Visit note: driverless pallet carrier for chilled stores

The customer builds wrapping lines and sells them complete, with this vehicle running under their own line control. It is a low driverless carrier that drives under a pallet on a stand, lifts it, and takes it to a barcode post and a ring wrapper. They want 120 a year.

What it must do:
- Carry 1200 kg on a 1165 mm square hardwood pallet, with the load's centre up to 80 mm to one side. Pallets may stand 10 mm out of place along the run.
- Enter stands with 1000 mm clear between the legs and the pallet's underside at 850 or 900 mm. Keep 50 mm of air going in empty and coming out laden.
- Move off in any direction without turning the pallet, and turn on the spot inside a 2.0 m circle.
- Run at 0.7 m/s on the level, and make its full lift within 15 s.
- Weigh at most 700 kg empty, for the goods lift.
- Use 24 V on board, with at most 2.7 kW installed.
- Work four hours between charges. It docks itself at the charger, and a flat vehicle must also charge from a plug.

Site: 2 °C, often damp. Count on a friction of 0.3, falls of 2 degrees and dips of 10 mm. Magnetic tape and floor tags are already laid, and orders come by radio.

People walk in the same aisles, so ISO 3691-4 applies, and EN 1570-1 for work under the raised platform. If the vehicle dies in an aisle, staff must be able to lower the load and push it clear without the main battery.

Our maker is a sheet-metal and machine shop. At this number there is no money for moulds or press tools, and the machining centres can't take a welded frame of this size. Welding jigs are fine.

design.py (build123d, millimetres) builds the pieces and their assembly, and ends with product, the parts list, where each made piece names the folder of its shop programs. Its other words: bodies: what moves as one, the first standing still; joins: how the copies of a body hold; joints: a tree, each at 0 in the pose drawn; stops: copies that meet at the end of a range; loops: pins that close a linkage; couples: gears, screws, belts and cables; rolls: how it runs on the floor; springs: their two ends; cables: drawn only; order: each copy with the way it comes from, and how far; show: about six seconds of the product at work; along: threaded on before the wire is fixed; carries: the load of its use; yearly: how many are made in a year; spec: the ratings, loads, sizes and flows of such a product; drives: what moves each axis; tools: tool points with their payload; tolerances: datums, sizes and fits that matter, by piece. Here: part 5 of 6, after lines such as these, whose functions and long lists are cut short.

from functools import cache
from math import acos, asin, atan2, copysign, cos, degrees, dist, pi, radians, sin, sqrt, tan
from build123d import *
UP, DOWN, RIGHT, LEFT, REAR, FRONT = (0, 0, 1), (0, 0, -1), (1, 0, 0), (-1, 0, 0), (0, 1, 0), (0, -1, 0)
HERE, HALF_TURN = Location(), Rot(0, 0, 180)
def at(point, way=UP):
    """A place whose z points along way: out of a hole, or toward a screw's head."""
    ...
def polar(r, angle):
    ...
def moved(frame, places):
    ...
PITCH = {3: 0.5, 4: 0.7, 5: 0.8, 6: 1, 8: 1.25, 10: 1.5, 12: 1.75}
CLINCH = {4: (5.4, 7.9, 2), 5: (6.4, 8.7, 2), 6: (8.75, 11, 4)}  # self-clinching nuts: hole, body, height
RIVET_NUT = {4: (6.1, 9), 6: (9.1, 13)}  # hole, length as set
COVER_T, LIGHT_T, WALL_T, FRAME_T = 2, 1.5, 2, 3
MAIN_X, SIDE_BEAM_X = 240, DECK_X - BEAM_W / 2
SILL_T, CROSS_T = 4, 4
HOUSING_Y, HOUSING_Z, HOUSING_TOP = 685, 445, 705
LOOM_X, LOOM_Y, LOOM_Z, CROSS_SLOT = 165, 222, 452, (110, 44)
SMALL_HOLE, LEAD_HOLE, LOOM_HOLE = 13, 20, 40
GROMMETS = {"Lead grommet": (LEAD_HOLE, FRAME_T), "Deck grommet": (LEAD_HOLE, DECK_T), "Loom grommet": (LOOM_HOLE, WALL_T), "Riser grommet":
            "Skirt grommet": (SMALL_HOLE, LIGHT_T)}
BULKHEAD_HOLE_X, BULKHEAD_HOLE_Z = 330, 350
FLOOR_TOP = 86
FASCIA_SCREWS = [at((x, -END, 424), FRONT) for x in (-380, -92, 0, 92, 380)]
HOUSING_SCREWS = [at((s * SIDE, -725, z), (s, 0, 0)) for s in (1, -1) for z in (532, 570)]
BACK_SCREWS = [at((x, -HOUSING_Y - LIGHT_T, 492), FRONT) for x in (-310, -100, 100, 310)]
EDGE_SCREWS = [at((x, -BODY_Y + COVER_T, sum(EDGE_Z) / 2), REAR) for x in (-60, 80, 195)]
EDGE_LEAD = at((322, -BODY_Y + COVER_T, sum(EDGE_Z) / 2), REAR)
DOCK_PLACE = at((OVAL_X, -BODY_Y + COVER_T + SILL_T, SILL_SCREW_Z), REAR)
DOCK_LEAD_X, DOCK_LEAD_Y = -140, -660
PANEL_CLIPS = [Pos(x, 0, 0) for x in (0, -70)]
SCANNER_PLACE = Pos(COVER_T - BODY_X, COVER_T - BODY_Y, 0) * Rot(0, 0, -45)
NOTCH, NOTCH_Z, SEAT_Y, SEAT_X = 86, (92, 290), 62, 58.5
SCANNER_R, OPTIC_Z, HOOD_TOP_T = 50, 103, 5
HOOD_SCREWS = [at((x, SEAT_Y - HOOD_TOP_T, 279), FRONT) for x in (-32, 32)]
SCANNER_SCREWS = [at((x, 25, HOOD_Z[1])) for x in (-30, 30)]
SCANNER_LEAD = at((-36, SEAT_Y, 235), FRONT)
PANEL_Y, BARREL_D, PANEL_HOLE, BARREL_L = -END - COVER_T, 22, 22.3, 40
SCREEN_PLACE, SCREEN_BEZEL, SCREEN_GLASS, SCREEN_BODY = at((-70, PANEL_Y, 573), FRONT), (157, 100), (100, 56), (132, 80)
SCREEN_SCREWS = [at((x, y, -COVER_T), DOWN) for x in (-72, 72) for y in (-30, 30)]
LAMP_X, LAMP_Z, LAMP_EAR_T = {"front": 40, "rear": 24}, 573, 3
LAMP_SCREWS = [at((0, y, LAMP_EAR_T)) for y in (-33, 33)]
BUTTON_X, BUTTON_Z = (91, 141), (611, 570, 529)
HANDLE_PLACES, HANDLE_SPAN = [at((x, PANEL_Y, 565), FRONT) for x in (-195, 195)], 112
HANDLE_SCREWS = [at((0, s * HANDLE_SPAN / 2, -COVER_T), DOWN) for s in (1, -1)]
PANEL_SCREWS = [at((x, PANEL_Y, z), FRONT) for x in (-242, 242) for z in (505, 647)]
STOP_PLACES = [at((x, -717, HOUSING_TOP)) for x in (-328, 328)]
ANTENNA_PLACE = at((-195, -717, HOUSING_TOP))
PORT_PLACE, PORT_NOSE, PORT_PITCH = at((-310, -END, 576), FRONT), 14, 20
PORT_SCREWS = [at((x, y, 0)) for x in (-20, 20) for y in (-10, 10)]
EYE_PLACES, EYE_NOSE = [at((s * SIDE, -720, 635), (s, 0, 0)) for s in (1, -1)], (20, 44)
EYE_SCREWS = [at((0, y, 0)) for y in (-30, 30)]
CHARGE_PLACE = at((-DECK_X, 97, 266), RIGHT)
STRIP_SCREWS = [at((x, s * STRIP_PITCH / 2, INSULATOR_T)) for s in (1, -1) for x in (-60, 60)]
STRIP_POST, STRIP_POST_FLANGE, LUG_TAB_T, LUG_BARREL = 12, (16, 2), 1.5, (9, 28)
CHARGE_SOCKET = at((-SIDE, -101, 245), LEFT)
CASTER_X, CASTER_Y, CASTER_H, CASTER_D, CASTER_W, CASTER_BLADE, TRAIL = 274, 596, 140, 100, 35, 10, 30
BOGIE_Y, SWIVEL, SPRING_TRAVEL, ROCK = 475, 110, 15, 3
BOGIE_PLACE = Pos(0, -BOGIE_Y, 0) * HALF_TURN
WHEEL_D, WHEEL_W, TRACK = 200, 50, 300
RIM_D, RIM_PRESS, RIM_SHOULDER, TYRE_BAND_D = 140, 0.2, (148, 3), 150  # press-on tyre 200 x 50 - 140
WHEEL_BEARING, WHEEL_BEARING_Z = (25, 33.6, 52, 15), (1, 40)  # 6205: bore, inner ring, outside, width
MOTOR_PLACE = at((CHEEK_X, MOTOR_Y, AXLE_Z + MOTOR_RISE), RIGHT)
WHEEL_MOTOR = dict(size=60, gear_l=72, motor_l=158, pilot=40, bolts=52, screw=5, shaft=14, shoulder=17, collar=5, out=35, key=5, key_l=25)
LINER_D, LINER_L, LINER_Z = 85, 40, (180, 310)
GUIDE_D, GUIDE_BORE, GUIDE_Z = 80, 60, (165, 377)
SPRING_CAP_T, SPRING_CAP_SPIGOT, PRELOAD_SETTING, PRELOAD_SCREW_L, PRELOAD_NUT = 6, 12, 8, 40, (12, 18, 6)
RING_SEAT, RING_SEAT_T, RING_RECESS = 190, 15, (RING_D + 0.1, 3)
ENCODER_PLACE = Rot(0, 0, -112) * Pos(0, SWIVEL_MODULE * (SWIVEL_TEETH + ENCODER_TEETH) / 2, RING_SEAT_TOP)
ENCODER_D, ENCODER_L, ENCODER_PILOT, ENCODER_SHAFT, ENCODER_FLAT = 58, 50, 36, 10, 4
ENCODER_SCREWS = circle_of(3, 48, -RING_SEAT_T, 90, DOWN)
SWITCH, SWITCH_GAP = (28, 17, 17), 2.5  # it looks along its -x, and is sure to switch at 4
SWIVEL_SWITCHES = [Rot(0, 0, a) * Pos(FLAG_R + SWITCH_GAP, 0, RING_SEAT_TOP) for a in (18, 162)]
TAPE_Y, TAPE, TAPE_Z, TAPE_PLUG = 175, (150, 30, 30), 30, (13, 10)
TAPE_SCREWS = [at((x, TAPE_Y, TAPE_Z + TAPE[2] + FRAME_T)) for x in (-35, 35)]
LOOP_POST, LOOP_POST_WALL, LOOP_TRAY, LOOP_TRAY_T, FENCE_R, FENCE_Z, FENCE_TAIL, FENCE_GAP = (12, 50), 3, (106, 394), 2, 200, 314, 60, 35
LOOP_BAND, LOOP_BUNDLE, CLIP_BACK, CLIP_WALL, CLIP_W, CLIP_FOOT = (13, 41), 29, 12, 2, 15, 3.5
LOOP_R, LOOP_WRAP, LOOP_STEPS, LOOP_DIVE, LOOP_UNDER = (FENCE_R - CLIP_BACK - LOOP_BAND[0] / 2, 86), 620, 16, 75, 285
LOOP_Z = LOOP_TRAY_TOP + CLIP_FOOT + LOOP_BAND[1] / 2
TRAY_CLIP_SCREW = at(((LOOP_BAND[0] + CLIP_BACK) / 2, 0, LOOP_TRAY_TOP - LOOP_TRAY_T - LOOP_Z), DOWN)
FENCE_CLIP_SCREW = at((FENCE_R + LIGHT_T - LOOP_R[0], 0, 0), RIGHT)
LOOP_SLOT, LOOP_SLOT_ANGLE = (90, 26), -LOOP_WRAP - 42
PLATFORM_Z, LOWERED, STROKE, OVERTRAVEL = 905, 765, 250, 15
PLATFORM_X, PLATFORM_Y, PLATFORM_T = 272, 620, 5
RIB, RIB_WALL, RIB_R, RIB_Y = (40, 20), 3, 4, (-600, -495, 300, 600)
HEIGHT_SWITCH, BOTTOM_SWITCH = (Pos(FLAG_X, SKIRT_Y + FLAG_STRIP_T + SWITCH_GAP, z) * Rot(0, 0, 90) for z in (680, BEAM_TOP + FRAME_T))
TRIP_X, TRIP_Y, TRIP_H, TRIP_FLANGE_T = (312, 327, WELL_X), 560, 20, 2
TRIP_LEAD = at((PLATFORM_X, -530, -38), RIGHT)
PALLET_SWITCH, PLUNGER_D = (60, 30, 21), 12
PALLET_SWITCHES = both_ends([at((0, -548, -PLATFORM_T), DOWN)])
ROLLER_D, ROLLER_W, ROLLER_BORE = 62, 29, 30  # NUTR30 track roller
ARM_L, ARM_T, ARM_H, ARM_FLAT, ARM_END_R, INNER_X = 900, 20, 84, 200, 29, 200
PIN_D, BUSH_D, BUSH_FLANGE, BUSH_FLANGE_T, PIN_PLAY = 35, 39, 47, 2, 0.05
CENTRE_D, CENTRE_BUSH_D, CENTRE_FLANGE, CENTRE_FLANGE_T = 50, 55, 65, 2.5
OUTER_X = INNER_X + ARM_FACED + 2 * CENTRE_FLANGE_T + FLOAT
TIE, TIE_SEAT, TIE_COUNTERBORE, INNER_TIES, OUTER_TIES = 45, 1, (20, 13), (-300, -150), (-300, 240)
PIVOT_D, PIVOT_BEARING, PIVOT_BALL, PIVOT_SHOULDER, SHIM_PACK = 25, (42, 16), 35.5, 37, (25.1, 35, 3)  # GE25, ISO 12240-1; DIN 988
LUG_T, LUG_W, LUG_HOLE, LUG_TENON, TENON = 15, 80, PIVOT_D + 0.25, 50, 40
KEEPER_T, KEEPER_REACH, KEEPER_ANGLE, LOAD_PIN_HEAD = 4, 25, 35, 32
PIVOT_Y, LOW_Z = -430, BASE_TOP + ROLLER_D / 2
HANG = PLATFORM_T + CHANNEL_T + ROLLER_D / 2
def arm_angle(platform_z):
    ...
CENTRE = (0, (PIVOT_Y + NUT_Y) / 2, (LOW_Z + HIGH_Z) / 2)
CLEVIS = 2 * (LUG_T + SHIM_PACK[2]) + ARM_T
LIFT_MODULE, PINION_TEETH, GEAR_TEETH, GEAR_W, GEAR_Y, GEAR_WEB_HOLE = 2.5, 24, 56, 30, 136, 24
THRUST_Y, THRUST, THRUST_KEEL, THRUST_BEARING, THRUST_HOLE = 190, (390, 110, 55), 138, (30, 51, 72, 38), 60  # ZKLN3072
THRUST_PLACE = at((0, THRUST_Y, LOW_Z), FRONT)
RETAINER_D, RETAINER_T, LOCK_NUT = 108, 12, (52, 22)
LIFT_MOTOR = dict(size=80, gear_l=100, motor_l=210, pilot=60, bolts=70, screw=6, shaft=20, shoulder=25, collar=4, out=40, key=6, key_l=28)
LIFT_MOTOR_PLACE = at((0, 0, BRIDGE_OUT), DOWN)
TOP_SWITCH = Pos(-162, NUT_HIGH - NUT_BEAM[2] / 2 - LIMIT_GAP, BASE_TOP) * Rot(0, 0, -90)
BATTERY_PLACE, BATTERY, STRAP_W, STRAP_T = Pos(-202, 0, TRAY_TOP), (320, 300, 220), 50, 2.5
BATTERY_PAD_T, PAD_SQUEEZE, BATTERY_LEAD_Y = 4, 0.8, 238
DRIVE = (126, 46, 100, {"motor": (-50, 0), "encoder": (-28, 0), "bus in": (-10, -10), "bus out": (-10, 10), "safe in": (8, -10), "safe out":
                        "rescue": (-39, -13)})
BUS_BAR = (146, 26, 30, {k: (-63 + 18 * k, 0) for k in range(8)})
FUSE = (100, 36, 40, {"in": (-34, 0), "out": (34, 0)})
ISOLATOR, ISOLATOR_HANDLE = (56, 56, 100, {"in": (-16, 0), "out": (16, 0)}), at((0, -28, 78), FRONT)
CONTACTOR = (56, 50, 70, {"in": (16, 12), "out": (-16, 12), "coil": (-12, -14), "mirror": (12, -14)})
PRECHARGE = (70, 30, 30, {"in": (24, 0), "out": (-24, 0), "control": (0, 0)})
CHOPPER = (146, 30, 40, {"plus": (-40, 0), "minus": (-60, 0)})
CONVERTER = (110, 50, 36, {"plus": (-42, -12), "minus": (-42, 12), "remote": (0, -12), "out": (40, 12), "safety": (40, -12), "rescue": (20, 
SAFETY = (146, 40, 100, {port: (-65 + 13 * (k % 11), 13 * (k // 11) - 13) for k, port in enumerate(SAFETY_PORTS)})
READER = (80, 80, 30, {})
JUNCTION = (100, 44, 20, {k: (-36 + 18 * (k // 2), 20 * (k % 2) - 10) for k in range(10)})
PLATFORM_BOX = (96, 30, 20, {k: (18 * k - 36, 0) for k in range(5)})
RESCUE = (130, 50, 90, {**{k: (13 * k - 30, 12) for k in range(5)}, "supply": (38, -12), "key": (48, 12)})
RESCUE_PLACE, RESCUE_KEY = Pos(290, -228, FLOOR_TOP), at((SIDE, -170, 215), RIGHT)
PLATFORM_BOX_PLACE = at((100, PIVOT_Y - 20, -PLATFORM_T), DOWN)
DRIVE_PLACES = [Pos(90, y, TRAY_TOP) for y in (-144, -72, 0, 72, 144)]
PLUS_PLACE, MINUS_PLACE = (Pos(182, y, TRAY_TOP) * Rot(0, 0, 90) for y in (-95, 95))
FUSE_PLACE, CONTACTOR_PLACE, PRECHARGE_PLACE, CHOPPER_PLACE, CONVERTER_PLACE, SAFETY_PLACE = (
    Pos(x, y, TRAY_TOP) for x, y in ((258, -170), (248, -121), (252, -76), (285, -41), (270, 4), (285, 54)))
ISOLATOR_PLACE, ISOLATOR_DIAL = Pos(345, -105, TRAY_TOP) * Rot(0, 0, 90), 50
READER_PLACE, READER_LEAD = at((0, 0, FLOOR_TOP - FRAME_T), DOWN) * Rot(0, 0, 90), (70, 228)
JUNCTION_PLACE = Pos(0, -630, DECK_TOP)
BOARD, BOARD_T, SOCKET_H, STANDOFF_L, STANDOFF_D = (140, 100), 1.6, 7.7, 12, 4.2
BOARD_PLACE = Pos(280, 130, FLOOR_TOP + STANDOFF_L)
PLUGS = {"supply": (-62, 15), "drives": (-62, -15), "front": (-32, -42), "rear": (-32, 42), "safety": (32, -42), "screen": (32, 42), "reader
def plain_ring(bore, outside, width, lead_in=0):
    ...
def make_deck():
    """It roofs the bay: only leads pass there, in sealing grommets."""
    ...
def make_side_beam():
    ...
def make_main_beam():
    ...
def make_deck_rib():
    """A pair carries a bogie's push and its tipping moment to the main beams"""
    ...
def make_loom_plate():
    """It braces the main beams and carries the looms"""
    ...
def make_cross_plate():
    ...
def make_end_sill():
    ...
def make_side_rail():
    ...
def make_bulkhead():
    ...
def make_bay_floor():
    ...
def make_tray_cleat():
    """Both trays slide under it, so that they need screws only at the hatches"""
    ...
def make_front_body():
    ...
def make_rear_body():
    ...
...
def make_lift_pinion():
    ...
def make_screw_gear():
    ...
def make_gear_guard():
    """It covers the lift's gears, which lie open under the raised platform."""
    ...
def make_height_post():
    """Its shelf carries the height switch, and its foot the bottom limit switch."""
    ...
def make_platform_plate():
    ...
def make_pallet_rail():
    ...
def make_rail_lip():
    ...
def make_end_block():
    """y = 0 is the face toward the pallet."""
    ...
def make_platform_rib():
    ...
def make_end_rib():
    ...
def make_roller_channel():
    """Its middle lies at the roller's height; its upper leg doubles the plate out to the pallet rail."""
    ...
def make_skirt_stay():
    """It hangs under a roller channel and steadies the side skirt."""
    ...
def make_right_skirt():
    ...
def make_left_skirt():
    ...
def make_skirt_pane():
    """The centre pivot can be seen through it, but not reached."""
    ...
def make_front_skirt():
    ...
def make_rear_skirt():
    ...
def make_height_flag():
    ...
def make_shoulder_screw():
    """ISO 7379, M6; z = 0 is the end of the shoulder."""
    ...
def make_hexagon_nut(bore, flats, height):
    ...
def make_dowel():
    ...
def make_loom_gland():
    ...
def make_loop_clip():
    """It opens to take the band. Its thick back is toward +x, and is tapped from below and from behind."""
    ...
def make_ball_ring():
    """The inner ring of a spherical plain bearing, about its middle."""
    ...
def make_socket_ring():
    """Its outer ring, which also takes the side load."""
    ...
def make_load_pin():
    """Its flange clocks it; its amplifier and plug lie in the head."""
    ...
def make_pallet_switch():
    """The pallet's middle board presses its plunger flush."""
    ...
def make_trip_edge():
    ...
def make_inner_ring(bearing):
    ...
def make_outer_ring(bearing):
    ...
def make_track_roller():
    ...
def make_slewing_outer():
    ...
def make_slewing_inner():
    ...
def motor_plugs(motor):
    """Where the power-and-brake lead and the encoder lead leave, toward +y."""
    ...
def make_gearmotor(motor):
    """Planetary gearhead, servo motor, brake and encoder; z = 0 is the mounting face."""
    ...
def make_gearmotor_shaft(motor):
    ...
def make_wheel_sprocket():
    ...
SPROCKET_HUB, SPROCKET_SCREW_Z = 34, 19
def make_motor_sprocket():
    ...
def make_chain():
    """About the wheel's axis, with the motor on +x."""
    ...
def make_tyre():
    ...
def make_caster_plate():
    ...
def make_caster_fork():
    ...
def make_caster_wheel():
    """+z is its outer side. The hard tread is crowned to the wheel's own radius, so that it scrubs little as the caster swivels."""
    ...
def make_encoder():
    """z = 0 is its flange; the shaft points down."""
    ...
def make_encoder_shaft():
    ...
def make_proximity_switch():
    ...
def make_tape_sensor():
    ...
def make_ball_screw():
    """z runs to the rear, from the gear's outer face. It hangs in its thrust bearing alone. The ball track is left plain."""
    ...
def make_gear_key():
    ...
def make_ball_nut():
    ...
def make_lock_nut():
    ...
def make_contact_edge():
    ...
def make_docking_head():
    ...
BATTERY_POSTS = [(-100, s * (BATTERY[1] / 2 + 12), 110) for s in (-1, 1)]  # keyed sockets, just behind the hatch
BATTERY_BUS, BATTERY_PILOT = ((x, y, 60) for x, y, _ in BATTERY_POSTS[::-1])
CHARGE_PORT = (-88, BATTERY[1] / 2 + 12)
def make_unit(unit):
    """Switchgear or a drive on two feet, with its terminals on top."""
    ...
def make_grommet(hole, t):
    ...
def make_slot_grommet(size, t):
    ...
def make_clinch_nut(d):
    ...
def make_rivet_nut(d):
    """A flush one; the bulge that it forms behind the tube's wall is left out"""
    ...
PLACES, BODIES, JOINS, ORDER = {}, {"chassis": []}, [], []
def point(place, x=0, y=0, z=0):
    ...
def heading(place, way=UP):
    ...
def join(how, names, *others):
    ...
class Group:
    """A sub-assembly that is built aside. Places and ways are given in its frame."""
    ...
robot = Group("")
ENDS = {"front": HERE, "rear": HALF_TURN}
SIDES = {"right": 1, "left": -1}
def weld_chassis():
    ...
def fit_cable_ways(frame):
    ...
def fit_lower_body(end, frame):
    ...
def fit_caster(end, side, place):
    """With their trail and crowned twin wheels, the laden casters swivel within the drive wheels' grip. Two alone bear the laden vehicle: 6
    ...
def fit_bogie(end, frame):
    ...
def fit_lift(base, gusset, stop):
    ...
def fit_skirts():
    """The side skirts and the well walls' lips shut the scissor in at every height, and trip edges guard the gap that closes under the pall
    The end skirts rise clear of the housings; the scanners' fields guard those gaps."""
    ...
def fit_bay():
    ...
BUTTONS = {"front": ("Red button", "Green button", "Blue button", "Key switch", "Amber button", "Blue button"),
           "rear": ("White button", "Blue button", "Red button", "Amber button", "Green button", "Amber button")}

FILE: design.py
def fit_end(end, frame):
    robot.frame = frame
    back = Group(f"{end} back panel", frame)
    sheet, = back.put("Back panel")
    if end == "rear":
        join("weld", back.put("Panel clip", PANEL_CLIPS, REAR), sheet)
    robot.take(back, FRONT, 70)
    robot.screws("Button", 4, 6, BACK_SCREWS)
    robot.put("Fascia", way=FRONT, travel=70)
    robot.screws("Button", 4, 6, FASCIA_SCREWS)
    panel = Group(f"{end} control panel", frame)
    panel.put(f"{end.title()} panel")
    panel.put("Signal lamp", [lamp_place(end)])
    panel.screws("Button", 3, 6, moved(lamp_place(end), LAMP_SCREWS))
    for name, place in zip(BUTTONS[end], button_places()):
        panel.panel_device(name, place)
    panel.put("Handle", HANDLE_PLACES)
    panel.screws("Button", 4, 6, [handle * screw for handle in HANDLE_PLACES for screw in HANDLE_SCREWS])
    box = Group(f"{end} housing", frame)
    box.clinch_nuts(*box.put(f"{end.title()} housing"), 4, PANEL_SCREWS, 2 * COVER_T)
    for place in STOP_PLACES:
        box.put("Stop guard", [place])
        box.panel_device("Stop button", place * Pos(0, 0, COVER_T), 2 * COVER_T)
    for place in EYE_PLACES:
        box.put("Side eye", [place], heading(place, DOWN), 20)
        box.screws("Button", 3, 8, moved(place, EYE_SCREWS))
    if end == "front":
        panel.unit([("Touchscreen", SCREEN_PLACE), ("Touchscreen glass", SCREEN_PLACE * Pos(0, 0, 5))], FRONT)
        panel.screws("Button", 3, 6, moved(SCREEN_PLACE, SCREEN_SCREWS))
        box.panel_device("Antenna", ANTENNA_PLACE)
        box.put("Service port", [PORT_PLACE], REAR)
        box.screws("Button", 3, 8, moved(PORT_PLACE, PORT_SCREWS))
    box.take(panel, FRONT)
    box.screws("Button", 4, 6, PANEL_SCREWS)
    robot.take(box, FRONT, 80)
    robot.screws("Button", 5, 8, HOUSING_SCREWS)
    eye = Group(f"{end} scanner", frame * SCANNER_PLACE)
    join("weld", eye.put("Hood top"), *eye.put("Scanner hood", way=FRONT, travel=130))
    eye.unit([("Scanner", HERE), ("Scanner optic", HERE)], DOWN, 120)
    eye.screws("Button", 5, 12, SCANNER_SCREWS)
    robot.take(eye, heading(SCANNER_PLACE, FRONT), 100)
    robot.screws("Button", 5, 10, moved(SCANNER_PLACE, HOOD_SCREWS))
    robot.frame = HERE


LIFT_BASE = weld_chassis()
for end_name, end_frame in ENDS.items():
    fit_cable_ways(end_frame)
    fit_bogie(end_name, end_frame)
    for side_name, sign in SIDES.items():
        fit_caster(end_name, side_name, Pos(sign * CASTER_X, point(end_frame, y=-CASTER_Y)[1], 0))
    fit_lower_body(end_name, end_frame)
fit_lift(*LIFT_BASE)
fit_skirts()
fit_bay()
for end_name, end_frame in ENDS.items():
    fit_end(end_name, end_frame)
join("rests", robot.put("Pallet", [Pos(0, 0, PLATFORM_Z)], body="platform"), "Platform plate-1")


# ======== Looms

CABLES = []


def lead(d, colour, corners, frame=HERE):
    """A cable along straight runs, with bends of 3.5 diameters, and wide sweeps at gentle corners. A corner that names a body moves with it, and so do those after it."""
    bodies, points, body = [], [], "chassis"
    for corner in corners:
        body = corner[3] if len(corner) > 3 else body
        bodies.append(body)
        points.append(Vector(point(frame, *corner[:3])))
    runs = [b - a for a, b in zip(points, points[1:])]
    rooms = [run.length * (0.48 if 0 < k < len(runs) - 1 else 0.95) for k, run in enumerate(runs)]
    ways = [run.normalized() for run in runs]
    through = [(bodies[0], points[0], ways[0])]
    for k, (before, after) in enumerate(zip(ways, ways[1:]), 1):
        angle = before.get_angle(after)
        back = min((3.5 * d if angle > 45 else LOOP_R[0]) * tan(radians(angle) / 2), *rooms[k - 1:k + 1])
        through += [(bodies[k], points[k] - before * back, before), (bodies[k], points[k] + after * back, after)][back < 0.1:]
    through.append((bodies[-1], points[-1], ways[-1]))
    CABLES.append({"d": d, "finish": f"{colour} rubber", "through": [[b, [round(v, 2) for v in p], [round(v, 4) for v in w]] for b, p, w in through]})


def terminal(unit, place, name, height):
    """The two corners that rise from a terminal to that height."""
    x, y, z = point(place, *unit[3][name], unit[2] + 6)
    return [(x, y, z), (x, y, height)]


def safety(name, height):
    return terminal(SAFETY, SAFETY_PLACE, name, height)


def plug(name, height, aside=0):
    x, y, z = point(BOARD_PLACE * Pos(aside, 0, 0), *PLUGS[name], BOARD_T + SOCKET_H)
    return [(x, y, z), (x, y, height)]


def seen_from(frame, corners):
    return [(*point(frame, *corner[:3]), *corner[3:]) for corner in corners]


def loom(frame, side, lane, start):
    """From start in the bay up through the deck, in one of nine lanes that then run on toward the frame's end."""
    x, shift, height = side * LOOM_X + 8 * (lane % 3 - 1), 8 * (lane // 3 - 1), start[-1][2]
    return seen_from(frame, start) + [(x, shift - LOOM_Y, height), (x, shift - LOOM_Y, LOOM_Z + shift)]


def wire_tray():
    def link(d, colour, height, a, b):
        lead(d, colour, terminal(*a, height) + terminal(*b, height)[::-1])

    def bar(place, k):
        return BUS_BAR, place, k

    def drive(k, name):
        return DRIVE, DRIVE_PLACES[k], name

    isolated, contactor, precharge = (ISOLATOR, ISOLATOR_PLACE, "out"), (CONTACTOR, CONTACTOR_PLACE), (PRECHARGE, PRECHARGE_PLACE)
    converter, chopper, guard_unit = (CONVERTER, CONVERTER_PLACE), (CHOPPER, CHOPPER_PLACE), (SAFETY, SAFETY_PLACE)
    for post, colour, target in zip(BATTERY_POSTS, ("red", "black"), ((FUSE, FUSE_PLACE, "in"), bar(MINUS_PLACE, 7))):
        x, y, z = point(BATTERY_PLACE, *post)
        ends, wide = terminal(*target, z), copysign(BATTERY_LEAD_Y, y)
        lead(10, colour, [(x, y, z), (x, wide, z), (ends[0][0], wide, z)] + ends[::-1])
    link(10, "red", 236, (FUSE, FUSE_PLACE, "out"), (ISOLATOR, ISOLATOR_PLACE, "in"))
    link(10, "red", 248, isolated, (*contactor, "in"))
    link(10, "red", 210, (*contactor, "out"), bar(PLUS_PLACE, 0))
    link(3, "red", 212, isolated, (*precharge, "in"))
    link(3, "red", 150, (*precharge, "out"), bar(PLUS_PLACE, 1))
    link(5, "red", 160, bar(PLUS_PLACE, 7), (*chopper, "plus"))
    link(5, "black", 168, bar(MINUS_PLACE, 0), (*chopper, "minus"))
    for k in range(len(DRIVE_PLACES)):
        d = 8 if k == 2 else 6
        link(d, "red", 226 + 8 * k, bar(PLUS_PLACE, k + 2), drive(k, "plus"))
        link(d, "black", 268 + 8 * (k % 3), bar(MINUS_PLACE, k + 1), drive(k, "minus"))
    link(3, "red", 220, isolated, (*converter, "plus"))
    link(3, "black", 205, bar(MINUS_PLACE, 6), (*converter, "minus"))
    lead(5, "grey", terminal(*converter, "out", 232) + plug("supply", 232)[::-1])
    link(4, "grey", 215, (*converter, "safety"), (*guard_unit, "supply"))

    lead(4, "purple", plug("drives", 296) + terminal(*drive(0, "bus in"), 296)[::-1])
    for k in range(len(DRIVE_PLACES) - 1):
        link(4, "purple", 214, drive(k, "bus out"), drive(k + 1, "bus in"))
    link(4, "purple", 302, drive(4, "bus out"), (*guard_unit, "bus in"))
    x, y, z = point(BATTERY_PLACE, *BATTERY_BUS)
    lead(4, "purple", [(x, y, z), (x, 205, z), (200, 205, z), (200, 205, 250)] + safety("bus out", 250)[::-1])

    link(5, "yellow", 308, (*guard_unit, "wheels"), drive(0, "safe in"))
    for a, b in ((0, 1), (1, 3), (3, 4)):
        link(5, "yellow", 216 + 8 * (b - a - 1), drive(a, "safe out"), drive(b, "safe in"))
    link(5, "yellow", 292, (*guard_unit, "lift"), drive(2, "safe in"))
    link(4, "yellow", 262, (*guard_unit, "coil"), (*contactor, "coil"))
    link(4, "yellow", 268, (*guard_unit, "mirror"), (*contactor, "mirror"))
    link(4, "yellow", 226, (*guard_unit, "precharge"), (*precharge, "control"))
    lead(4, "yellow", safety("board", 215) + plug("safety", 215)[::-1])

    under = FLOOR_TOP - 20
    lead(5, "grey", [(READER[1] / 2, 0, under), (READER_LEAD[0], 0, under), (*READER_LEAD, under), (*READER_LEAD, 160), (345, READER_LEAD[1], 160)] + plug("reader", 160)[::-1])
    port_x, port_y, _ = point(BATTERY_PLACE, *CHARGE_PORT)
    for screw, colour in zip(STRIP_SCREWS[1::2], ("red", "black")):
        x, y, z = point(CHARGE_PLACE * screw, LUG_BARREL[1], 0, STRIP_POST_FLANGE[1] + LUG_BARREL[0] / 2)
        lead(8, colour, [(x, y, z), (x, BATTERY_LEAD_Y, z), (port_x, BATTERY_LEAD_Y, z), (port_x, port_y, z)])
    x, y, z = point(CHARGE_SOCKET, -BARREL_D / 2, 0, -17)
    lead(8, "orange", [(x, y, z), (x, -BATTERY_LEAD_Y, z), (port_x, -BATTERY_LEAD_Y, z), (port_x, -port_y, z)])
    (x, y, z), (u, v, w) = point(CHARGE_SOCKET, 0, BARREL_D / 2, -17), point(BATTERY_PLACE, *BATTERY_PILOT)
    lead(4, "grey", [(x, y, z), (x, y, w), (x, -205, w), (u, -205, w), (u, v, w)])

    release = RESCUE, RESCUE_PLACE
    for k in range(len(DRIVE_PLACES)):
        link(4, "blue", 286 + 6 * k, (*release, k), drive(k, "rescue"))
    link(4, "grey", 275, (*converter, "rescue"), (*release, "supply"))
    x, y, z = point(RESCUE_KEY, z=-BARREL_L)
    rise = terminal(*release, "key", z)
    lead(5, "blue", rise + [(rise[0][0], y, z), (x, y, z)])


def wire_lift():
    """The three switches' leads are given as seen from the rear end."""
    for name, socket, d, colour, low, high in zip(("motor", "encoder"), motor_plugs(LIFT_MOTOR), (20, 5), ("orange", "green"), (265, 378), (330, 378)):
        x, y, z = point(THRUST_PLACE * LIFT_MOTOR_PLACE, *socket)
        lead(d, colour, terminal(DRIVE, DRIVE_PLACES[2], name, low) + [(x, y, high), (x, y, z)])
    top, bottom, height = (point(HALF_TURN * place, SWITCH[0], 0, SWITCH[2] / 2) for place in (TOP_SWITCH, BOTTOM_SWITCH, HEIGHT_SWITCH))
    run = loom(HALF_TURN, 1, 6, safety("top", 362))
    (x, _, z), (u, _, w) = run[-1], top
    lead(4, "yellow", run + [(x, -335, z), (128, -335, 485), (128, -275, 485), (128, -275, w), (u, -275, w), top], HALF_TURN)
    run = loom(HALF_TURN, -1, 4, safety("bottom", 362))
    (x, _, z), (u, _, w) = run[-1], bottom
    lead(4, "yellow", run + [(x, -650, z), (x, -650, w), (u, -650, w), bottom], HALF_TURN)
    run = loom(HALF_TURN, -1, 3, safety("height", 368))
    (x, _, z), (u, _, w) = run[-1], height
    lead(4, "yellow", run + [(x, -662, z), (x, -662, w), (u, -662, w), height], HALF_TURN)
    for side, s in SIDES.items():
        run = loom(HERE, s, 7 if s > 0 else 8, safety(f"{side} load", 378))
        (_, _, z), plug_x = run[-1], s * (OUTER_X - SHIM_PACK[2] - LUG_T - LOAD_PIN_HEAD)
        lead(5, "yellow", run + [(run[-1][0], -345, z), (s * 148, -385, z + 20), (s * 148, PIVOT_Y, z + 20), (s * 148, PIVOT_Y, LOW_Z), (plug_x, PIVOT_Y, LOW_Z)])


def wire_platform():
    """One lead climbs the scissor, tied to its ties. It passes through both fixed pivots' axes and round the centre shaft, so that it needs no slack."""
    def box(k, depth):
        return [(*corner, "platform") for corner in terminal(PLATFORM_BOX, Pos(0, 0, PLATFORM_Z) * PLATFORM_BOX_PLACE, k, PLATFORM_Z - depth)]

    def on_arms(body, slope, along, above):
        return (x, *point(Pos(*CENTRE) * Rot(slope, 0, 0), 0, along, above)[1:], body)

    end, slope, over_tie, round_shaft = box(4, HANG), arm_angle(PLATFORM_Z), TIE / 2 + 4.5, CENTRE_D / 2 + 7
    x, run = end[0][0], loom(HERE, 1, 6, safety("platform", 372))
    rise = [(run[-1][0], -330, run[-1][2]), (x, -380, 475), (x, PIVOT_Y - 25, 475), (x, PIVOT_Y - 25, LOW_Z - 14)]
    outer = [on_arms("outer arms", slope, *spot) for spot in ((20 - ARM_L / 2, 0), (OUTER_TIES[0], -over_tie), (round_shaft + 8, -round_shaft))]
    inner = [on_arms("inner arms", -slope, *spot) for spot in ((round_shaft + 8, round_shaft), (INNER_TIES[0] - 20, over_tie), (40 - ARM_L / 2, -12))]
    lead(7, "yellow", run + rise + outer + inner + box(4, HANG + 8)[::-1])
    for switch, k in zip(PALLET_SWITCHES, (1, 2)):
        (_, y, z), start = point(Pos(0, 0, PLATFORM_Z) * switch, z=PALLET_SWITCH[2] / 2), box(k, 48)
        (x, middle, low, _), under_ribs = start[1], PLATFORM_Z - PLATFORM_T - RIB[1] - 3
        way = [(x, middle + 40, low), (x, middle + 90, under_ribs), (x, y, under_ribs)] if y > 0 else [(x, y, low)]
        lead(4, "yellow", start + way + [(PALLET_SWITCH[0] / 2 + 16, y, z), (PALLET_SWITCH[0] / 2, y, z)])
    for s, k in zip(SIDES.values(), (3, 0)):
        start, (_, y, z) = box(k, 48), point(TRIP_LEAD)
        lead(4, "yellow", start + [(start[1][0], y, start[1][2]), *((s * x, y, PLATFORM_Z + z) for x in (MAIN_X, TRIP_X[1]))])


def wire_bogie(end, frame):
    """Five leads pass the bulkhead's gland as a bundle, and are taped into an upright band between the fence's clip and the tray's.
    Their 1.45 m of spiral only bends; it lies between radius 78 and 197 over the swivel's range."""
    swivel, rock, axis, step = f"{end} swivel", f"{end} rock", Pos(0, -BOGIE_Y, 0), LOOP_WRAP / LOOP_STEPS

    def band(start, in_gland, up):
        """in_gland places a lead in the bundle, and up in the band; it ends under the tray."""
        x, z, spiral = LOOP_R[0] + in_gland[0], LOOP_Z + in_gland[1], []
        for k in range(LOOP_STEPS + 1):
            angle = (k + 0.5) * step
            r = LOOP_R[0] + (LOOP_R[1] - LOOP_R[0]) * min(k / (LOOP_STEPS - 1), 1)
            spiral.append((*polar(r / cos(radians(step / 2)), -angle), LOOP_Z + up, swivel if angle > LOOP_WRAP / 2 else "chassis"))
        dive = (*polar(LOOP_R[1] + 5, -LOOP_WRAP - LOOP_DIVE), LOOP_UNDER + up)
        spread = [(x, -135, start[-1][2]), (x, -220, z), (x, -320, z), (LOOP_R[0], FENCE_TAIL + 15 - BOGIE_Y, LOOP_Z + up)]
        return seen_from(frame, start) + spread + seen_from(axis, spiral + [dive])

    def down_to(socket, turn, z, *way):
        x, y, top = point(turn, *socket)
        return seen_from(axis, [(u, v, z, rock) for u, v in way] + [(x, y, z, rock), (x, y, top)])

    near, far = DRIVE_PLACES[:2] if end == "front" else DRIVE_PLACES[:2:-1]
    power, signal = (point(MOTOR_PLACE, *socket) for socket in motor_plugs(WHEEL_MOTOR))
    for drive, turn, s, way in ((far, HALF_TURN, -1, [(106, -30)]), (near, HERE, 1, [(90, -70), (-90, -70), (-90, 30)])):
        lead(13, "orange", band(terminal(DRIVE, drive, "motor", LOOP_Z - 6), (0, 7 * s), 14 * s) + down_to(power, turn, LOOP_UNDER + 7 * s + 3, *way), frame)
        lead(5, "green", band(terminal(DRIVE, drive, "encoder", LOOP_Z + 6), (10.5, 2.6 * s), 5 * s) + down_to(signal, turn, LOOP_UNDER - 8, *way), frame)
    sensor, low = TAPE_Z + TAPE[2] + TAPE_PLUG[1], LOOP_UNDER - 22
    lead(5, "grey", band(plug(end, LOOP_Z - 16, -4), (-10, 0), 0) + down_to((-3, TAPE_Y, sensor), HALF_TURN, low, (100, -150)), frame)
    lead(5, "grey", [(*corner[:3], rock) for corner in down_to((3, TAPE_Y, sensor), HALF_TURN, low)[::-1]] + down_to((0, TAPE_Y, sensor), HERE, low, (-100, -130), (-100, 150)), frame)


def wire_end(end, frame):
    """Corners are given as at the front."""
    def box(k, height):
        return terminal(JUNCTION, JUNCTION_PLACE, k, height)[::-1]

    run = loom(frame, -1, 5, plug(end, 374, 3))
    lead(7, "grey", run + [(run[-1][0], -590, run[-1][2])] + box(1, run[-1][2] + 8), frame)
    x, y, z = point(BOGIE_PLACE * ENCODER_PLACE, z=ENCODER_L)
    lead(4, "grey", [(x, y, z), (x, y, z + 16)] + box(3, z + 16), frame)
    for k, switch in enumerate(SWIVEL_SWITCHES):
        tail, clear = (point(BOGIE_PLACE * switch, SWITCH[0] + out, 0, SWITCH[2] / 2) for out in (0, 20))
        lead(4, "grey", [tail, clear, (*clear[:2], 470)] + box(5 + 2 * k, 470), frame)
    x, y, z = point(DOCK_PLACE, 18, -16, 7)
    lead(4, "grey", [(x, y, z), (x, y, 280), (DOCK_LEAD_X, DOCK_LEAD_Y, 350), (DOCK_LEAD_X, DOCK_LEAD_Y, 452)] + box(0, 452), frame)

    # One 12-core lead to each column of buttons takes their contacts and lamps
    inside, behind, stem = PANEL_Y + BARREL_L - 4, -HOUSING_Y - 11, (BARREL_D - 3) / 2
    lead(3, "grey", [(LAMP_X[end] + stem, inside, LAMP_Z), (BUTTON_X[0] - stem, inside, BUTTON_Z[1])], frame)
    for k, x in enumerate(BUTTON_X):
        for upper, lower in zip(BUTTON_Z, BUTTON_Z[1:]):
            lead(6, "grey", [(x, inside, upper - stem), (x, inside, lower + stem)], frame)
        way_out, z = 112 + 12 * k, LOOM_Z + 6
        lead(6, "grey", [(x, inside, BUTTON_Z[2] - stem), (x, inside, 505), (way_out, inside, z), (way_out, -660 + 10 * k, z)] + box(6 + 2 * k, z), frame)
    for eye, s, port in zip(EYE_PLACES, (1, -1), (9, 2)):
        x, y, z = point(eye, 0, 0, -22)
        low = LOOM_Z + 12
        lead(4, "grey", [(x, y, z), (s * 343, y, z), (s * 343, y, low), (s * 188, y, low), (s * 188, -660, low)] + box(port, low + 14), frame)

    def to_device(d, colour, lane, start, *last):
        """Along the right loom into the housing; last leads on to the device."""
        run = loom(frame, 1, lane, start)
        lead(d, colour, run + [(run[-1][0], last[0][1], run[-1][2]), *last], frame)

    def to_back_of(name, lane, start, colour):
        x, y, z = point(button_places()[BUTTONS[end].index(name)], z=-BARREL_L)
        to_device(4, colour, lane, start, (x, behind, z), (x, y, z))

    (x0, y, z), (x1, _, _) = (point(stop, z=COVER_T - BARREL_L) for stop in STOP_PLACES)
    lead(5, "yellow", [(x0 + stem, y, z + 8), (x1 - stem, y, z + 8)], frame)
    to_device(5, "yellow", 5, safety(f"{end} stop", 380), (x1, y, LOOM_Z), (x1, y, z))
    to_back_of("Blue button", 4, safety(f"{end} reset", 374), "yellow")
    x, z = BULKHEAD_HOLE_X, BULKHEAD_HOLE_Z
    for port, up in (("scanner", 3.2), ("fields", -3.2)):
        scanner = [point(SCANNER_PLACE * SCANNER_LEAD, 0, up, out) for out in (SEAT_Y - SCANNER_R, -18)]
        way = [(-x - 3, -560, scanner[1][2]), (-x, -460, z + up), (-x, -215, z + up)]
        lead(6, "yellow", scanner + way + seen_from(frame, safety(f"{end} {port}", z + up + 10)[::-1]), frame)
    way = [(x + 5, -670, 230), (x + 5, -560, 230), (x, -460, z), (x, -215, z)]
    lead(4, "yellow", [point(EDGE_LEAD, z=-COVER_T), point(EDGE_LEAD, z=46)] + way + seen_from(frame, safety(f"{end} edge", z + 20)[::-1]), frame)
    if end == "front":
        to_back_of("Key switch", 8, terminal(CONVERTER, CONVERTER_PLACE, "remote", 368), "grey")
        for end_point, d, lane, aside in ((point(SCREEN_PLACE, 0, -SCREEN_BODY[1] / 2, -22), 6, 0, -3), (point(ANTENNA_PLACE, 0, 7, -16), 5, 1, 3)):
            to_device(d, "grey", lane, plug("screen", 362 + 7 * lane, aside), (*end_point[:2], LOOM_Z - 8), end_point)
        x, y, z = point(PORT_PLACE, 0, -20, -14)
        lead(4, "grey", [(x, y, z), (x, y, LOOM_Z), (-176, y, LOOM_Z), (-176, -668, LOOM_Z)] + box(4, 486))


wire_tray()
wire_lift()
wire_platform()
for end_name, end_frame in ENDS.items():
    wire_bogie(end_name, end_frame)
    wire_end(end_name, end_frame)


# ======== Materials, finishes and bought parts

WHITE, BLACK, GREY, BLUE, ORANGE = "#ececf0 paint", "#1c1a1e paint", "#b4b4b8 paint", "#14278c paint", "#e0a010 paint"
S235, S355, DC01, C45, CRMO, AL5052 = "mild steel S235", "structural steel S355", "steel DC01", "steel C45", "alloy steel 42CrMo4", "aluminium 5052-H32"
MADE = [
    (S235, WHITE, "Deck, Side beam, Main beam, Deck rib, Loom plate, Cross plate, End sill, Side rail, Bulkhead, Bay floor, Tray cleat, Front body, Rear body, Scanner seat, "
                  "Caster leg, Leg gusset, Caster pad, Sill bar, Platform plate, Pallet rail, Rail lip, End block, Platform rib, End rib, Platform lug, Skirt stay, Hood top"),
    (S355, WHITE, "Lift base, Base lug, Gusset, Beam stop, Base knee, Roller channel"),
    (DC01, WHITE, "Side panel, Battery hatch, Service hatch, Fascia, Front housing, Rear housing, Scanner hood, Loop fence"),
    (DC01, BLACK, "Back panel, Panel clip, Well wall, Right skirt, Left skirt, Front skirt, Rear skirt, Height post"),
    (DC01, BLUE, "Front panel, Rear panel"),
    (DC01, "#6b6a55 paint", "Kick plate"),
    (DC01, "#c8a820 paint", "Pendant holder"),
    (S235, GREY, "Well bracket, Height flag, Battery strap"),
    (AL5052, GREY, "Battery tray"),
    (AL5052, "aluminium", "Electrics tray, Loop tray"),
    (DC01, ORANGE, "Chain guard, Sprocket guard, Gear guard"),
    (S235, ORANGE, "Bogie cheek, Bogie web, Bogie top, Prop lever"),
    (S355, ORANGE, "Service prop"),
    (S355, BLACK, "Scissor arm"),
    (S235, "zinc steel", "Motor ring, Shaft washer, Pin washer, Pin keeper, Pinion washer, Swivel flag, Tape arm, Motor bridge, Slide sleeve, Bearing spacer, Loop post"),
    (DC01, "blackened steel", "Thrust shim"),
    (S355, "zinc steel", "Bearing retainer"),
    (C45, "zinc steel", "Shaft cap, Prop shaft"),
    (C45, "blackened steel", "Stub axle, Guide tube, Guide key, Spring cap, Swivel gear, Nut beam, Thrust block, Lift pinion, Screw gear"),
    (CRMO, "blackened steel", "Roller pin"),
    ("hardened shaft steel", "steel", "Trunnion pin, Centre shaft, Pivot pin, Beam pin"),
    ("aluminium 6061-T6", "aluminium", "Wheel hub, Ring seat, Spring seat, Inner tie, Outer tie"),
    ("phosphor bronze", "bronze", "Trunnion bush, Nut pad"),
    ("acetal (POM)", "white plastic", "Beam slider, Insulator"),
    ("PC", "clear", "Skirt pane"),
    ("brass C260", "brass", "Charging strip"),
    ("brass C360", "brass", "Encoder pinion, Strip post"),
    ("spring steel", "blackened steel", "Bogie spring"),
    ("FR4", "green plastic", "Control board"),
]


def tapped(d, places, start, end, pitch=None, male=False):
    """Threads from start to end below each place."""
    return [{"male": male, "d": d, "pitch": pitch or PITCH[d], "from": point(p, z=-start), "to": point(p, z=-end)} for p in places]


def bought(name, finish, grams, material="steel", threads=()):
    return {"bought": name, "finish": finish, "material": material, "grams": grams, **({"threads": threads} if threads else {})}


def panel_part(name, finish, grams=40):
    return bought(name, finish, grams, "plastic", tapped(BARREL_D, [HERE], 1, 16, 1.5, True))


WHEEL_SERVO = "servo gearmotor 24 V 400 W 3000 rpm with brake and encoder, planetary gearbox 20:1"
LIFT_SERVO = "servo gearmotor 24 V 1000 W 3000 rpm with 4.5 N m brake and multi-turn absolute safety encoder, planetary gearbox 25:1"
BALL_SCREW, SLEWING = "ball screw 40 x 10 with flanged nut, ends machined to order", "sealed crossed-roller slewing bearing RU124G with plain counterbored holes, 80 x 165 x 22"
CASTER, ROLLER, THRUST_UNIT = "twin-wheel swivel castor 2 x 100 x 35, trail 30, crowned polyurethane 75 Shore D, 800 kg", "track roller bearing NUTR30", "double-row angular-contact thrust bearing ZKLN3072-2RS"
TYRE, ENCODER = "press-on tyre 200 x 50 - 140, polyurethane 93 Shore A cast on a steel band", "multi-turn absolute safety encoder 58 mm, shaft with flat, CANopen Safety, 24 V"
SCANNER, SCREEN, REMOTE = "safety laser scanner 270 degrees, 3 m, with warning field and 16 field sets, 24 V 4 W", "touchscreen 4.3 inch, 24 V 4 W", "radio pendant, battery powered"
SAFE_DRIVE = "with safe torque off, safe brake output, an input for brake release, safe speed and CANopen Safety"
SPHERICAL = "spherical plain bearing GE25, 25 x 42 x 20, PTFE-lined, 51 kN"
BOUGHT = {
    "Wheel gearmotor": bought(WHEEL_SERVO, "#303236 paint", 2900, threads=tapped(5, motor_screws(WHEEL_MOTOR, 0), 0, 12)),
    "Wheel gearmotor shaft": bought(WHEEL_SERVO, "steel", 120),
    "Lift gearmotor": bought(LIFT_SERVO, "#303236 paint", 6300, threads=tapped(6, motor_screws(LIFT_MOTOR, 0), 0, 12)),
    "Lift gearmotor shaft": bought(LIFT_SERVO, "steel", 230, threads=tapped(6, [Pos(0, 0, LIFT_MOTOR["out"])], 0, 16)),
    "Motor sprocket": bought("sprocket 08B-1, 15 teeth, hub turned, bored and keyed to order", "blackened steel", 220, threads=tapped(5, [at((0, SPROCKET_HUB / 2, SPROCKET_SCREW_Z), REAR)], 0, 10)),
    "Wheel sprocket": bought("plate sprocket 08B-1, 30 teeth, bored and drilled to order", "blackened steel", 380),
    "Chain": bought("roller chain 08B-1, 46 links", "steel", 410),
    "Tyre": bought(TYRE, "#b03a24 rubber", 820, "polyurethane"),
    "Tyre band": bought(TYRE, "steel", 890),
    **{f"Wheel bearing {ring} ring": {"bought": "BEARING 6205"} for ring in ("inner", "outer")},
    "Thrust bearing inner ring": bought(THRUST_UNIT, "steel", 270),
    "Thrust bearing outer ring": bought(THRUST_UNIT, "steel", 450),
    "Pivot bush": bought(f"flanged bush {PIN_D} x {BUSH_D} x {ARM_T}, steel-backed, PTFE-lined", "bronze", 45),
    "Centre bush": bought(f"flanged bush {CENTRE_D} x {CENTRE_BUSH_D} x {ARM_T}, steel-backed, PTFE-lined", "bronze", 80),
    "Sleeve liner": bought(f"plain bush {GUIDE_D} x {LINER_D} x {LINER_L}, steel-backed, PTFE-lined", "bronze", 190),
    "Pivot bearing inner ring": bought(SPHERICAL, "steel", 65),
    "Pivot bearing outer ring": bought(SPHERICAL, "steel", 50),
    "Shim pack": bought("shim rings DIN 988 25 x 35, stacked to fit from 1 to 5 mm", "steel", 11),
    "Load pin": bought(f"load pin sensor {PIVOT_D} x {CLEVIS}, 50 kN, two channels, CANopen Safety, 24 V 1 W", "steel", 330),
    "Track roller inner ring": bought(ROLLER, "steel", 150),
    "Track roller": bought(ROLLER, "steel", 320),
    "Slewing inner ring": bought(SLEWING, "steel", 950),
    "Slewing outer ring": bought(SLEWING, "steel", 1650),
    "Ball screw": bought(BALL_SCREW, "steel", 3300, threads=tapped(8, [at((0, 0, 0.3), DOWN)], 0, 18) + tapped(30, [at((0, 0, GEAR_W), DOWN)], 0, THRUST_Y - GEAR_Y - GEAR_W, 1.5, True)),
    "Ball nut": bought(BALL_SCREW, "steel", 1600),
    "Lock nut": bought("precision lock nut ZMA30/52, M30 x 1.5, with locking pins", "blackened steel", 200, threads=tapped(30, [Pos(0, 0, LOCK_NUT[1])], 0, LOCK_NUT[1], 1.5)),
    "Shoulder screw": bought("shoulder screw ISO 7379 8 x 16, M6", "blackened steel", 13, threads=tapped(6, [HERE], 0, 11, male=True)),
    "Preload nut": {"bought": "ISO4035 M12", "finish": "zinc steel"},
    "Dowel": {"bought": "ISO2338 6x16"},
    "Gear key": bought("parallel key DIN 6885 A 8 x 7 x 22", "steel", 9),
    "Caster plate": bought(CASTER, "zinc steel", 1100),
    "Caster fork": bought(CASTER, "zinc steel", 1300),
    "Caster wheel": bought(CASTER, "#b03a24 rubber", 700, "polyurethane"),
    "Swivel encoder": bought(ENCODER, "aluminium", 280, "aluminium", tapped(4, ENCODER_SCREWS, RING_SEAT_T, RING_SEAT_T + 8)),
    "Swivel encoder shaft": bought(ENCODER, "steel", 30),
    "Proximity switch": bought("inductive proximity sensor 17 x 17, 24 V, range 5", "#e07818 plastic", 25, "plastic"),
    "Safety switch": bought("inductive safety sensor 17 x 17, 24 V, range 5, two antivalent outputs, PL d", "#e8d020 plastic", 25, "plastic"),
    "Pallet switch": bought("safety position switch with a sealed plunger, two contacts, 24 V", "#e8d020 plastic", 90, "plastic"),
    "Trip edge": bought("safety contact edge 25 x 20 on a flanged aluminium rail, 10 mm overtravel", "black rubber", 450, "aluminium"),

    "Platform box": bought("passive sensor junction box, 4 ports and a trunk, 24 V", "#e8d020 plastic", 90, "plastic"),
    "Tape sensor": bought("magnetic tape guide sensor 150 mm, CAN, 24 V 1 W", "black plastic", 220, "aluminium", tapped(4, TAPE_SCREWS, FRAME_T, 13)),
    "Tag reader": bought("RFID floor tag reader, 24 V 2 W", "black plastic", 250, "plastic"),
    "Docking head": bought("infrared docking transceiver, 24 V 1 W", "black plastic", 40, "plastic"),
    "Contact edge": bought("safety contact edge on an aluminium rail", "black rubber", 300, "aluminium", tapped(4, EDGE_SCREWS, COVER_T, 13)),
    "Scanner": bought(SCANNER, "#e6d21e plastic", 1000, "aluminium", tapped(5, SCANNER_SCREWS, HOOD_TOP_T, 15)),
    "Scanner optic": bought(SCANNER, "black plastic", 200, "plastic"),
    "Side eye": bought("photoelectric sensor, 24 V 1 W", "#8a8c92 plastic", 60, "plastic", tapped(3, EYE_SCREWS, COVER_T, 10)),
    "Service port": bought("twin M12 service socket, CAN", "#3a3a40 plastic", 50, "plastic", tapped(3, PORT_SCREWS, COVER_T, 10)),
    "Touchscreen": bought(SCREEN, "#4a4c58 plastic", 300, "plastic", tapped(3, SCREEN_SCREWS, COVER_T, COVER_T + 5)),
    "Touchscreen glass": bought(SCREEN, "#b4f4ec plastic", 30, "glass"),
    "Pendant": bought(REMOTE, "#b8a888 plastic", 380, "plastic"),
    "Pendant display": bought(REMOTE, "#2a2618 plastic", 20, "glass"),
    "Magnet": bought("neodymium disc magnet 15 x 5, 30 N", "steel", 7),
    "Handle": bought("bow handle, 112 centres", "chrome", 50, "zinc", tapped(4, HANDLE_SCREWS, COVER_T, COVER_T + 4.5)),
    **{f"{name} button": panel_part("illuminated push button 22 mm, 24 V", f"{colour} plastic")
       for name, colour in (("Red", "#e0505a"), ("Green", "#50d0a0"), ("Blue", "#58b4e8"), ("Amber", "#f0b040"), ("White", "#f0f0f0"))},
    "Key switch": panel_part("key switch 22 mm, 24 V", "black plastic"),
    "Rescue key": panel_part("key selector switch 22 mm, three positions, spring return to the middle, 24 V 6 A", "black plastic"),
    "Signal lamp": bought("LED signal lamp with sounder and two fixing ears, 24 V 1 W", "#c8ccd0 plastic", 60, "plastic"),
    "Stop button": panel_part("emergency stop button 22 mm, two break contacts", "#d01828 plastic", 70),
    "Antenna": panel_part("Wi-Fi serial bridge in a flat antenna, RS-485, 24 V 2 W", "white plastic", 60),
    "Charging socket": panel_part("keyed charging socket 22 mm, two poles 24 V 30 A and two pilot contacts", "black plastic"),
    "Stop guard": bought("guard cup for a 22 mm stop button", "#f0e820 plastic", 25, "plastic"),
    "Panel nut": bought("panel nut M22 x 1.5", "black plastic", 3, "plastic", tapped(BARREL_D, [Pos(0, 0, 6)], 0, 6, 1.5)),
    "Battery": bought("LiFePO4 battery 24 V 150 Ah with protection, thermistor, heater, switched charging ports, a pilot input that wakes it, CAN, keyed sockets and handle", "#2c4c8c paint", 34000),
    "Wheel drive": bought(f"servo drive 24 V 25 A, 60 A peak, {SAFE_DRIVE}", "#26282c paint", 600, "aluminium"),
    "Lift drive": bought(f"servo drive 24 V 60 A, 120 A peak, {SAFE_DRIVE}, safe position and a dynamic brake", "#26282c paint", 800, "aluminium"),
    "Brake release unit": bought("brake release unit 24 V 4 A, with its own protected 2 Ah battery, charger and five fused outputs", "#2c4c8c paint", 900, "aluminium"),
    "Bus bar": bought("insulated bus bar, 8 studs, 250 A", "#7a3020 plastic", 300, "plastic"),
    "Fuse bar": bought("fuse block on a 250 A bar, with four 40 A fuses and one of 70 A", "#7a3020 plastic", 350, "plastic"),
    "Main fuse": bought("fuse 150 A in its holder", "black plastic", 150, "plastic"),
    "Isolator": bought("battery isolator switch 24 V 250 A, with a lockable dial", "#c02020 plastic", 250, "plastic"),
    "Contactor": bought("contactor 250 A with mirror contact, coil 24 V 6 W", "#b8b8b0 plastic", 450, "plastic"),
    "Precharge module": bought("precharge relay with a 10 ohm resistor, 24 V", "aluminium", 120, "aluminium"),
    "Brake chopper": bought("brake chopper with its resistor, 24 V, 1500 W for 2 s", "aluminium", 350, "aluminium"),
    "Converter": bought("fused DC-DC converter 24 V to 24 V, 5 A, with remote on and off", "aluminium", 300, "aluminium"),
    "Safety controller": bought("programmable safety controller, PL e, 24 V, with timed two-channel outputs and CANopen Safety", "#e8d020 plastic", 450, "plastic"),
    "Junction box": bought("sensor junction box, 10 ports, CANopen, 24 V", "#e8d020 plastic", 200, "plastic"),
    "Washer M6": {"bought": "ISO7089 M6"},
    "Spring washer": bought("conical spring washer DIN 6796 M6, drawn flat", "zinc steel", 1.4),
    "Cable lug": bought("tinned cable lug 16 mm2, M6", "steel", 8, "copper"),
    "Loom gland": bought("split cable gland M40 x 1.5 with an insert for five leads", "black plastic", 60, "plastic", tapped(LOOM_HOLE, [HERE], 0, 15, 1.5, True)),
    "Gland nut": bought("gland nut M40 x 1.5", "black plastic", 8, "plastic", tapped(LOOM_HOLE, [Pos(0, 0, 6)], 0, 6, 1.5)),
    "Loop clip": bought("hinged clamp for a flat cable 13 x 41, with M5 inserts", "black plastic", 15, "plastic",
                        tapped(5, [TRAY_CLIP_SCREW], LOOP_TRAY_T, CLIP_BACK) + tapped(5, [FENCE_CLIP_SCREW], LIGHT_T, CLIP_BACK)),
    **{f"Clinch nut M{d}": {"bought": f"CLINCH M{d}"} for d in CLINCH},
    **{f"Rivet nut M{d}": bought(f"flush rivet nut M{d}", "zinc steel", d - 3, threads=tapped(d, [HERE], 0, length)) for d, (_, length) in RIVET_NUT.items()},
    "Battery pad": bought("self-adhesive rubber strip 50 x 4", "black rubber", 60, "rubber EPDM"),
    **{name: bought(f"grommet strip for {t} mm sheet, round a slot of {size[0]} x {size[1]}", "black rubber", 10, "rubber EPDM")
       for name, size, t in (("Slot grommet", CROSS_SLOT, CROSS_T), ("Loop grommet", LOOP_SLOT, LOOP_TRAY_T))},
    **{name: bought(f"open grommet for a {hole} hole in {t} mm sheet", "black rubber", hole // 8, "rubber EPDM") for name, (hole, t) in GROMMETS.items()},
    "Standoff": {"bought": f"STANDOFF M3x{STANDOFF_L}"},
    "Pallet": {**bought("hardwood pallet 1165 x 1165", "#1848a8 paint", 35000, "wood"), "prop": True},
}
STANDARD = {"Cap": "ISO4762", "Button": "ISO7380", "Hex": "ISO4017", "Set": "ISO4026"}
SCREWS = {name: {"bought": f"{STANDARD[name.split()[0]]} {name.split()[-1]}", "finish": "zinc steel"} for name in PLACES if " screw M" in name}


def copies(piece, shape):
    return [place * shape for place in PLACES[piece]]


if __name__ == "__main__":
    assembly = Compound(children=[
        *copies("Deck", make_deck()),  # Deck
        *copies("Main beam", make_main_beam()),  # Main beam
        *copies("Cross plate", make_cross_plate()),  # Cross plate
        *copies("Deck rib", make_deck_rib()),  # Deck rib
        *copies("Loom plate", make_loom_plate()),  # Loom plate
        *copies("Side beam", make_side_beam()),  # Side beam
        *copies("End sill", make_end_sill()),  # End sill
        *copies("Side rail", make_side_rail()),  # Side rail
        *copies("Bulkhead", make_bulkhead()),  # Bulkhead
        *copies("Loop fence", make_loop_fence()),  # Loop fence
        *copies("Clinch nut M4", make_clinch_nut(4)),  # Clinch nut M4
        *copies("Bay floor", make_bay_floor()),  # Bay floor
        *copies("Clinch nut M5", make_clinch_nut(5)),  # Clinch nut M5
        *copies("Clinch nut M6", make_clinch_nut(6)),  # Clinch nut M6
        *copies("Tray cleat", make_tray_cleat()),  # Tray cleat
        *copies("Caster leg", make_caster_leg()),  # Caster leg
        *copies("Leg gusset", make_leg_gusset()),  # Leg gusset
        *copies("Caster pad", make_caster_pad()),  # Caster pad
        *copies("Front body", make_front_body()),  # Front body
        *copies("Scanner seat", make_scanner_seat()),  # Scanner seat
        *copies("Rear body", make_rear_body()),  # Rear body
        *copies("Lift base", make_lift_base()),  # Lift base
        *copies("Base lug", make_base_lug()),  # Base lug
        *copies("Gusset", make_gusset()),  # Gusset
        *copies("Beam stop", make_beam_stop()),  # Beam stop
        *copies("Base knee", make_base_knee()),  # Base knee
        *copies("Rivet nut M4", make_rivet_nut(4)),  # Rivet nut M4
        *copies("Rivet nut M6", make_rivet_nut(6)),  # Rivet nut M6
        *copies("Sill bar", make_sill_bar()),  # Sill bar
        *copies("Kick plate", make_kick_plate()),  # Kick plate
        *copies("Docking head", make_docking_head()),  # Docking head
        *copies("Contact edge", make_contact_edge()),  # Contact edge
        *copies("Junction box", make_unit(JUNCTION)),  # Junction box
        *copies("Lead grommet", make_grommet(*GROMMETS["Lead grommet"])),  # Lead grommet
        *copies("Deck grommet", make_grommet(*GROMMETS["Deck grommet"])),  # Deck grommet
        *copies("Riser grommet", make_grommet(*GROMMETS["Riser grommet"])),  # Riser grommet
        *copies("Loom grommet", make_grommet(*GROMMETS["Loom grommet"])),  # Loom grommet
        *copies("Slot grommet", make_slot_grommet(CROSS_SLOT, CROSS_T)),  # Slot grommet
        *copies("Loom gland", make_loom_gland()),  # Loom gland
        *copies("Gland nut", make_hexagon_nut(LOOM_HOLE, 46, 6)),  # Gland nut
        *copies("Ring seat", make_ring_seat()),  # Ring seat
        *copies("Swivel encoder", make_encoder()),  # Swivel encoder
        *copies("Swivel encoder shaft", make_encoder_shaft()),  # Swivel encoder shaft
        *copies("Encoder pinion", make_encoder_pinion()),  # Encoder pinion
        *copies("Bogie top", make_bogie_top()),  # Bogie top
        *copies("Bogie web", make_bogie_web()),  # Bogie web
        *copies("Bogie cheek", make_bogie_cheek()),  # Bogie cheek
        *copies("Loop post", make_loop_post()),  # Loop post
        *copies("Trunnion bush", make_trunnion_bush()),  # Trunnion bush
        *copies("Tape arm", make_tape_arm()),  # Tape arm
        *copies("Tape sensor", make_tape_sensor()),  # Tape sensor
        *copies("Slide sleeve", make_slide_sleeve()),  # Slide sleeve
        *copies("Sleeve liner", make_sleeve_liner()),  # Sleeve liner
        *copies("Spring seat", make_spring_seat()),  # Spring seat
        *copies("Trunnion pin", make_trunnion_pin()),  # Trunnion pin
        *copies("Bogie spring", make_bogie_spring()),  # Bogie spring
        *copies("Guide tube", make_guide_tube()),  # Guide tube
        *copies("Guide key", make_guide_key()),  # Guide key
        *copies("Spring cap", make_spring_cap()),  # Spring cap
        *copies("Preload nut", make_hexagon_nut(*PRELOAD_NUT)),  # Preload nut
        *copies("Wheel gearmotor", make_gearmotor(WHEEL_MOTOR)),  # Wheel gearmotor
        *copies("Wheel gearmotor shaft", make_gearmotor_shaft(WHEEL_MOTOR)),  # Wheel gearmotor shaft
        *copies("Motor ring", make_motor_ring()),  # Motor ring
        *copies("Motor sprocket", make_motor_sprocket()),  # Motor sprocket
        *copies("Stub axle", make_stub_axle()),  # Stub axle
        *copies("Wheel hub", make_wheel_hub()),  # Wheel hub
        *copies("Tyre", make_tyre()),  # Tyre
        *copies("Tyre band", plain_ring(RIM_D, TYRE_BAND_D, WHEEL_W)),  # Tyre band
        *copies("Wheel bearing inner ring", make_inner_ring(WHEEL_BEARING)),  # Wheel bearing inner ring
        *copies("Wheel bearing outer ring", make_outer_ring(WHEEL_BEARING)),  # Wheel bearing outer ring
        *copies("Bearing spacer", make_bearing_spacer()),  # Bearing spacer
        *copies("Wheel sprocket", make_wheel_sprocket()),  # Wheel sprocket
        *copies("Shaft washer", make_shaft_washer()),  # Shaft washer
        *copies("Chain", make_chain()),  # Chain
        *copies("Chain guard", make_chain_guard()),  # Chain guard
        *copies("Sprocket guard", make_sprocket_guard()),  # Sprocket guard
        *copies("Loop tray", make_loop_tray()),  # Loop tray
        *copies("Loop grommet", make_slot_grommet(LOOP_SLOT, LOOP_TRAY_T)),  # Loop grommet
        *copies("Loop clip", make_loop_clip()),  # Loop clip
        *copies("Swivel gear", make_swivel_gear()),  # Swivel gear
        *copies("Slewing inner ring", make_slewing_inner()),  # Slewing inner ring
        *copies("Slewing outer ring", make_slewing_outer()),  # Slewing outer ring
        *copies("Swivel flag", make_swivel_flag()),  # Swivel flag
        *copies("Proximity switch", make_proximity_switch()),  # Proximity switch
        *copies("Safety switch", make_proximity_switch()),  # Safety switch
        *copies("Caster plate", make_caster_plate()),  # Caster plate
        *copies("Caster fork", make_caster_fork()),  # Caster fork
        *copies("Caster wheel", make_caster_wheel()),  # Caster wheel
        *copies("Service prop", make_service_prop()),  # Service prop
        *copies("Prop shaft", make_prop_shaft()),  # Prop shaft
        *copies("Prop lever", make_prop_lever()),  # Prop lever
        *copies("Nut beam", make_nut_beam()),  # Nut beam
        *copies("Beam slider", make_beam_slider()),  # Beam slider
        *copies("Nut pad", make_nut_pad()),  # Nut pad
        *copies("Ball nut", make_ball_nut()),  # Ball nut
        *copies("Ball screw", make_ball_screw()),  # Ball screw
        *copies("Shoulder screw", make_shoulder_screw()),  # Shoulder screw
        *copies("Thrust block", make_thrust_block()),  # Thrust block
        *copies("Thrust shim", make_thrust_shim()),  # Thrust shim
        *copies("Thrust bearing inner ring", make_inner_ring(THRUST_BEARING)),  # Thrust bearing inner ring
        *copies("Thrust bearing outer ring", make_outer_ring(THRUST_BEARING)),  # Thrust bearing outer ring
        *copies("Lock nut", make_lock_nut()),  # Lock nut
        *copies("Bearing retainer", make_bearing_retainer()),  # Bearing retainer
        *copies("Gear key", make_gear_key()),  # Gear key
        *copies("Screw gear", make_screw_gear()),  # Screw gear
        *copies("Motor bridge", make_motor_bridge()),  # Motor bridge
        *copies("Gear guard", make_gear_guard()),  # Gear guard
        *copies("Lift gearmotor", make_gearmotor(LIFT_MOTOR)),  # Lift gearmotor
        *copies("Lift gearmotor shaft", make_gearmotor_shaft(LIFT_MOTOR)),  # Lift gearmotor shaft
        *copies("Lift pinion", make_lift_pinion()),  # Lift pinion
        *copies("Pinion washer", make_pinion_washer()),  # Pinion washer
        *copies("Dowel", make_dowel()),  # Dowel
        *copies("Scissor arm", make_scissor_arm()),  # Scissor arm
        *copies("Outer tie", make_outer_tie()),  # Outer tie
        *copies("Centre bush", make_centre_bush()),  # Centre bush
        *copies("Pivot bush", make_pivot_bush()),  # Pivot bush
        *copies("Pivot bearing inner ring", make_ball_ring()),  # Pivot bearing inner ring
        *copies("Pivot bearing outer ring", make_socket_ring()),  # Pivot bearing outer ring
        *copies("Shim pack", plain_ring(*SHIM_PACK)),  # Shim pack
        *copies("Load pin", make_load_pin()),  # Load pin
        *copies("Inner tie", make_inner_tie()),  # Inner tie
        *copies("Centre shaft", make_centre_shaft()),  # Centre shaft
        *copies("Shaft cap", make_shaft_cap()),  # Shaft cap
        *copies("Pivot pin", make_pivot_pin()),  # Pivot pin
        *copies("Pin keeper", make_pin_keeper()),  # Pin keeper
        *copies("Pin washer", make_pin_washer()),  # Pin washer
        *copies("Beam pin", make_beam_pin()),  # Beam pin
        *copies("Track roller inner ring", plain_ring(ROLLER_BORE, 44, ROLLER_W)),  # Track roller inner ring
        *copies("Track roller", make_track_roller()),  # Track roller
        *copies("Roller pin", make_roller_pin()),  # Roller pin
        *copies("Platform plate", make_platform_plate()),  # Platform plate
        *copies("Platform rib", make_platform_rib()),  # Platform rib
        *copies("End rib", make_end_rib()),  # End rib
        *copies("Platform lug", make_platform_lug()),  # Platform lug
        *copies("Roller channel", make_roller_channel()),  # Roller channel
        *copies("Skirt stay", make_skirt_stay()),  # Skirt stay
        *copies("Pallet rail", make_pallet_rail()),  # Pallet rail
        *copies("End block", make_end_block()),  # End block
        *copies("Rail lip", make_rail_lip()),  # Rail lip
        *copies("Pallet switch", make_pallet_switch()),  # Pallet switch
        *copies("Platform box", make_unit(PLATFORM_BOX)),  # Platform box
        *copies("Trip edge", make_trip_edge()),  # Trip edge
        *copies("Right skirt", make_right_skirt()),  # Right skirt
        *copies("Left skirt", make_left_skirt()),  # Left skirt
        *copies("Skirt pane", make_skirt_pane()),  # Skirt pane
        *copies("Skirt grommet", make_grommet(*GROMMETS["Skirt grommet"])),  # Skirt grommet
        *copies("Front skirt", make_front_skirt()),  # Front skirt
        *copies("Rear skirt", make_rear_skirt()),  # Rear skirt
        *copies("Height flag", make_height_flag()),  # Height flag
        *copies("Height post", make_height_post()),  # Height post
        *copies("Well wall", make_well_wall()),  # Well wall
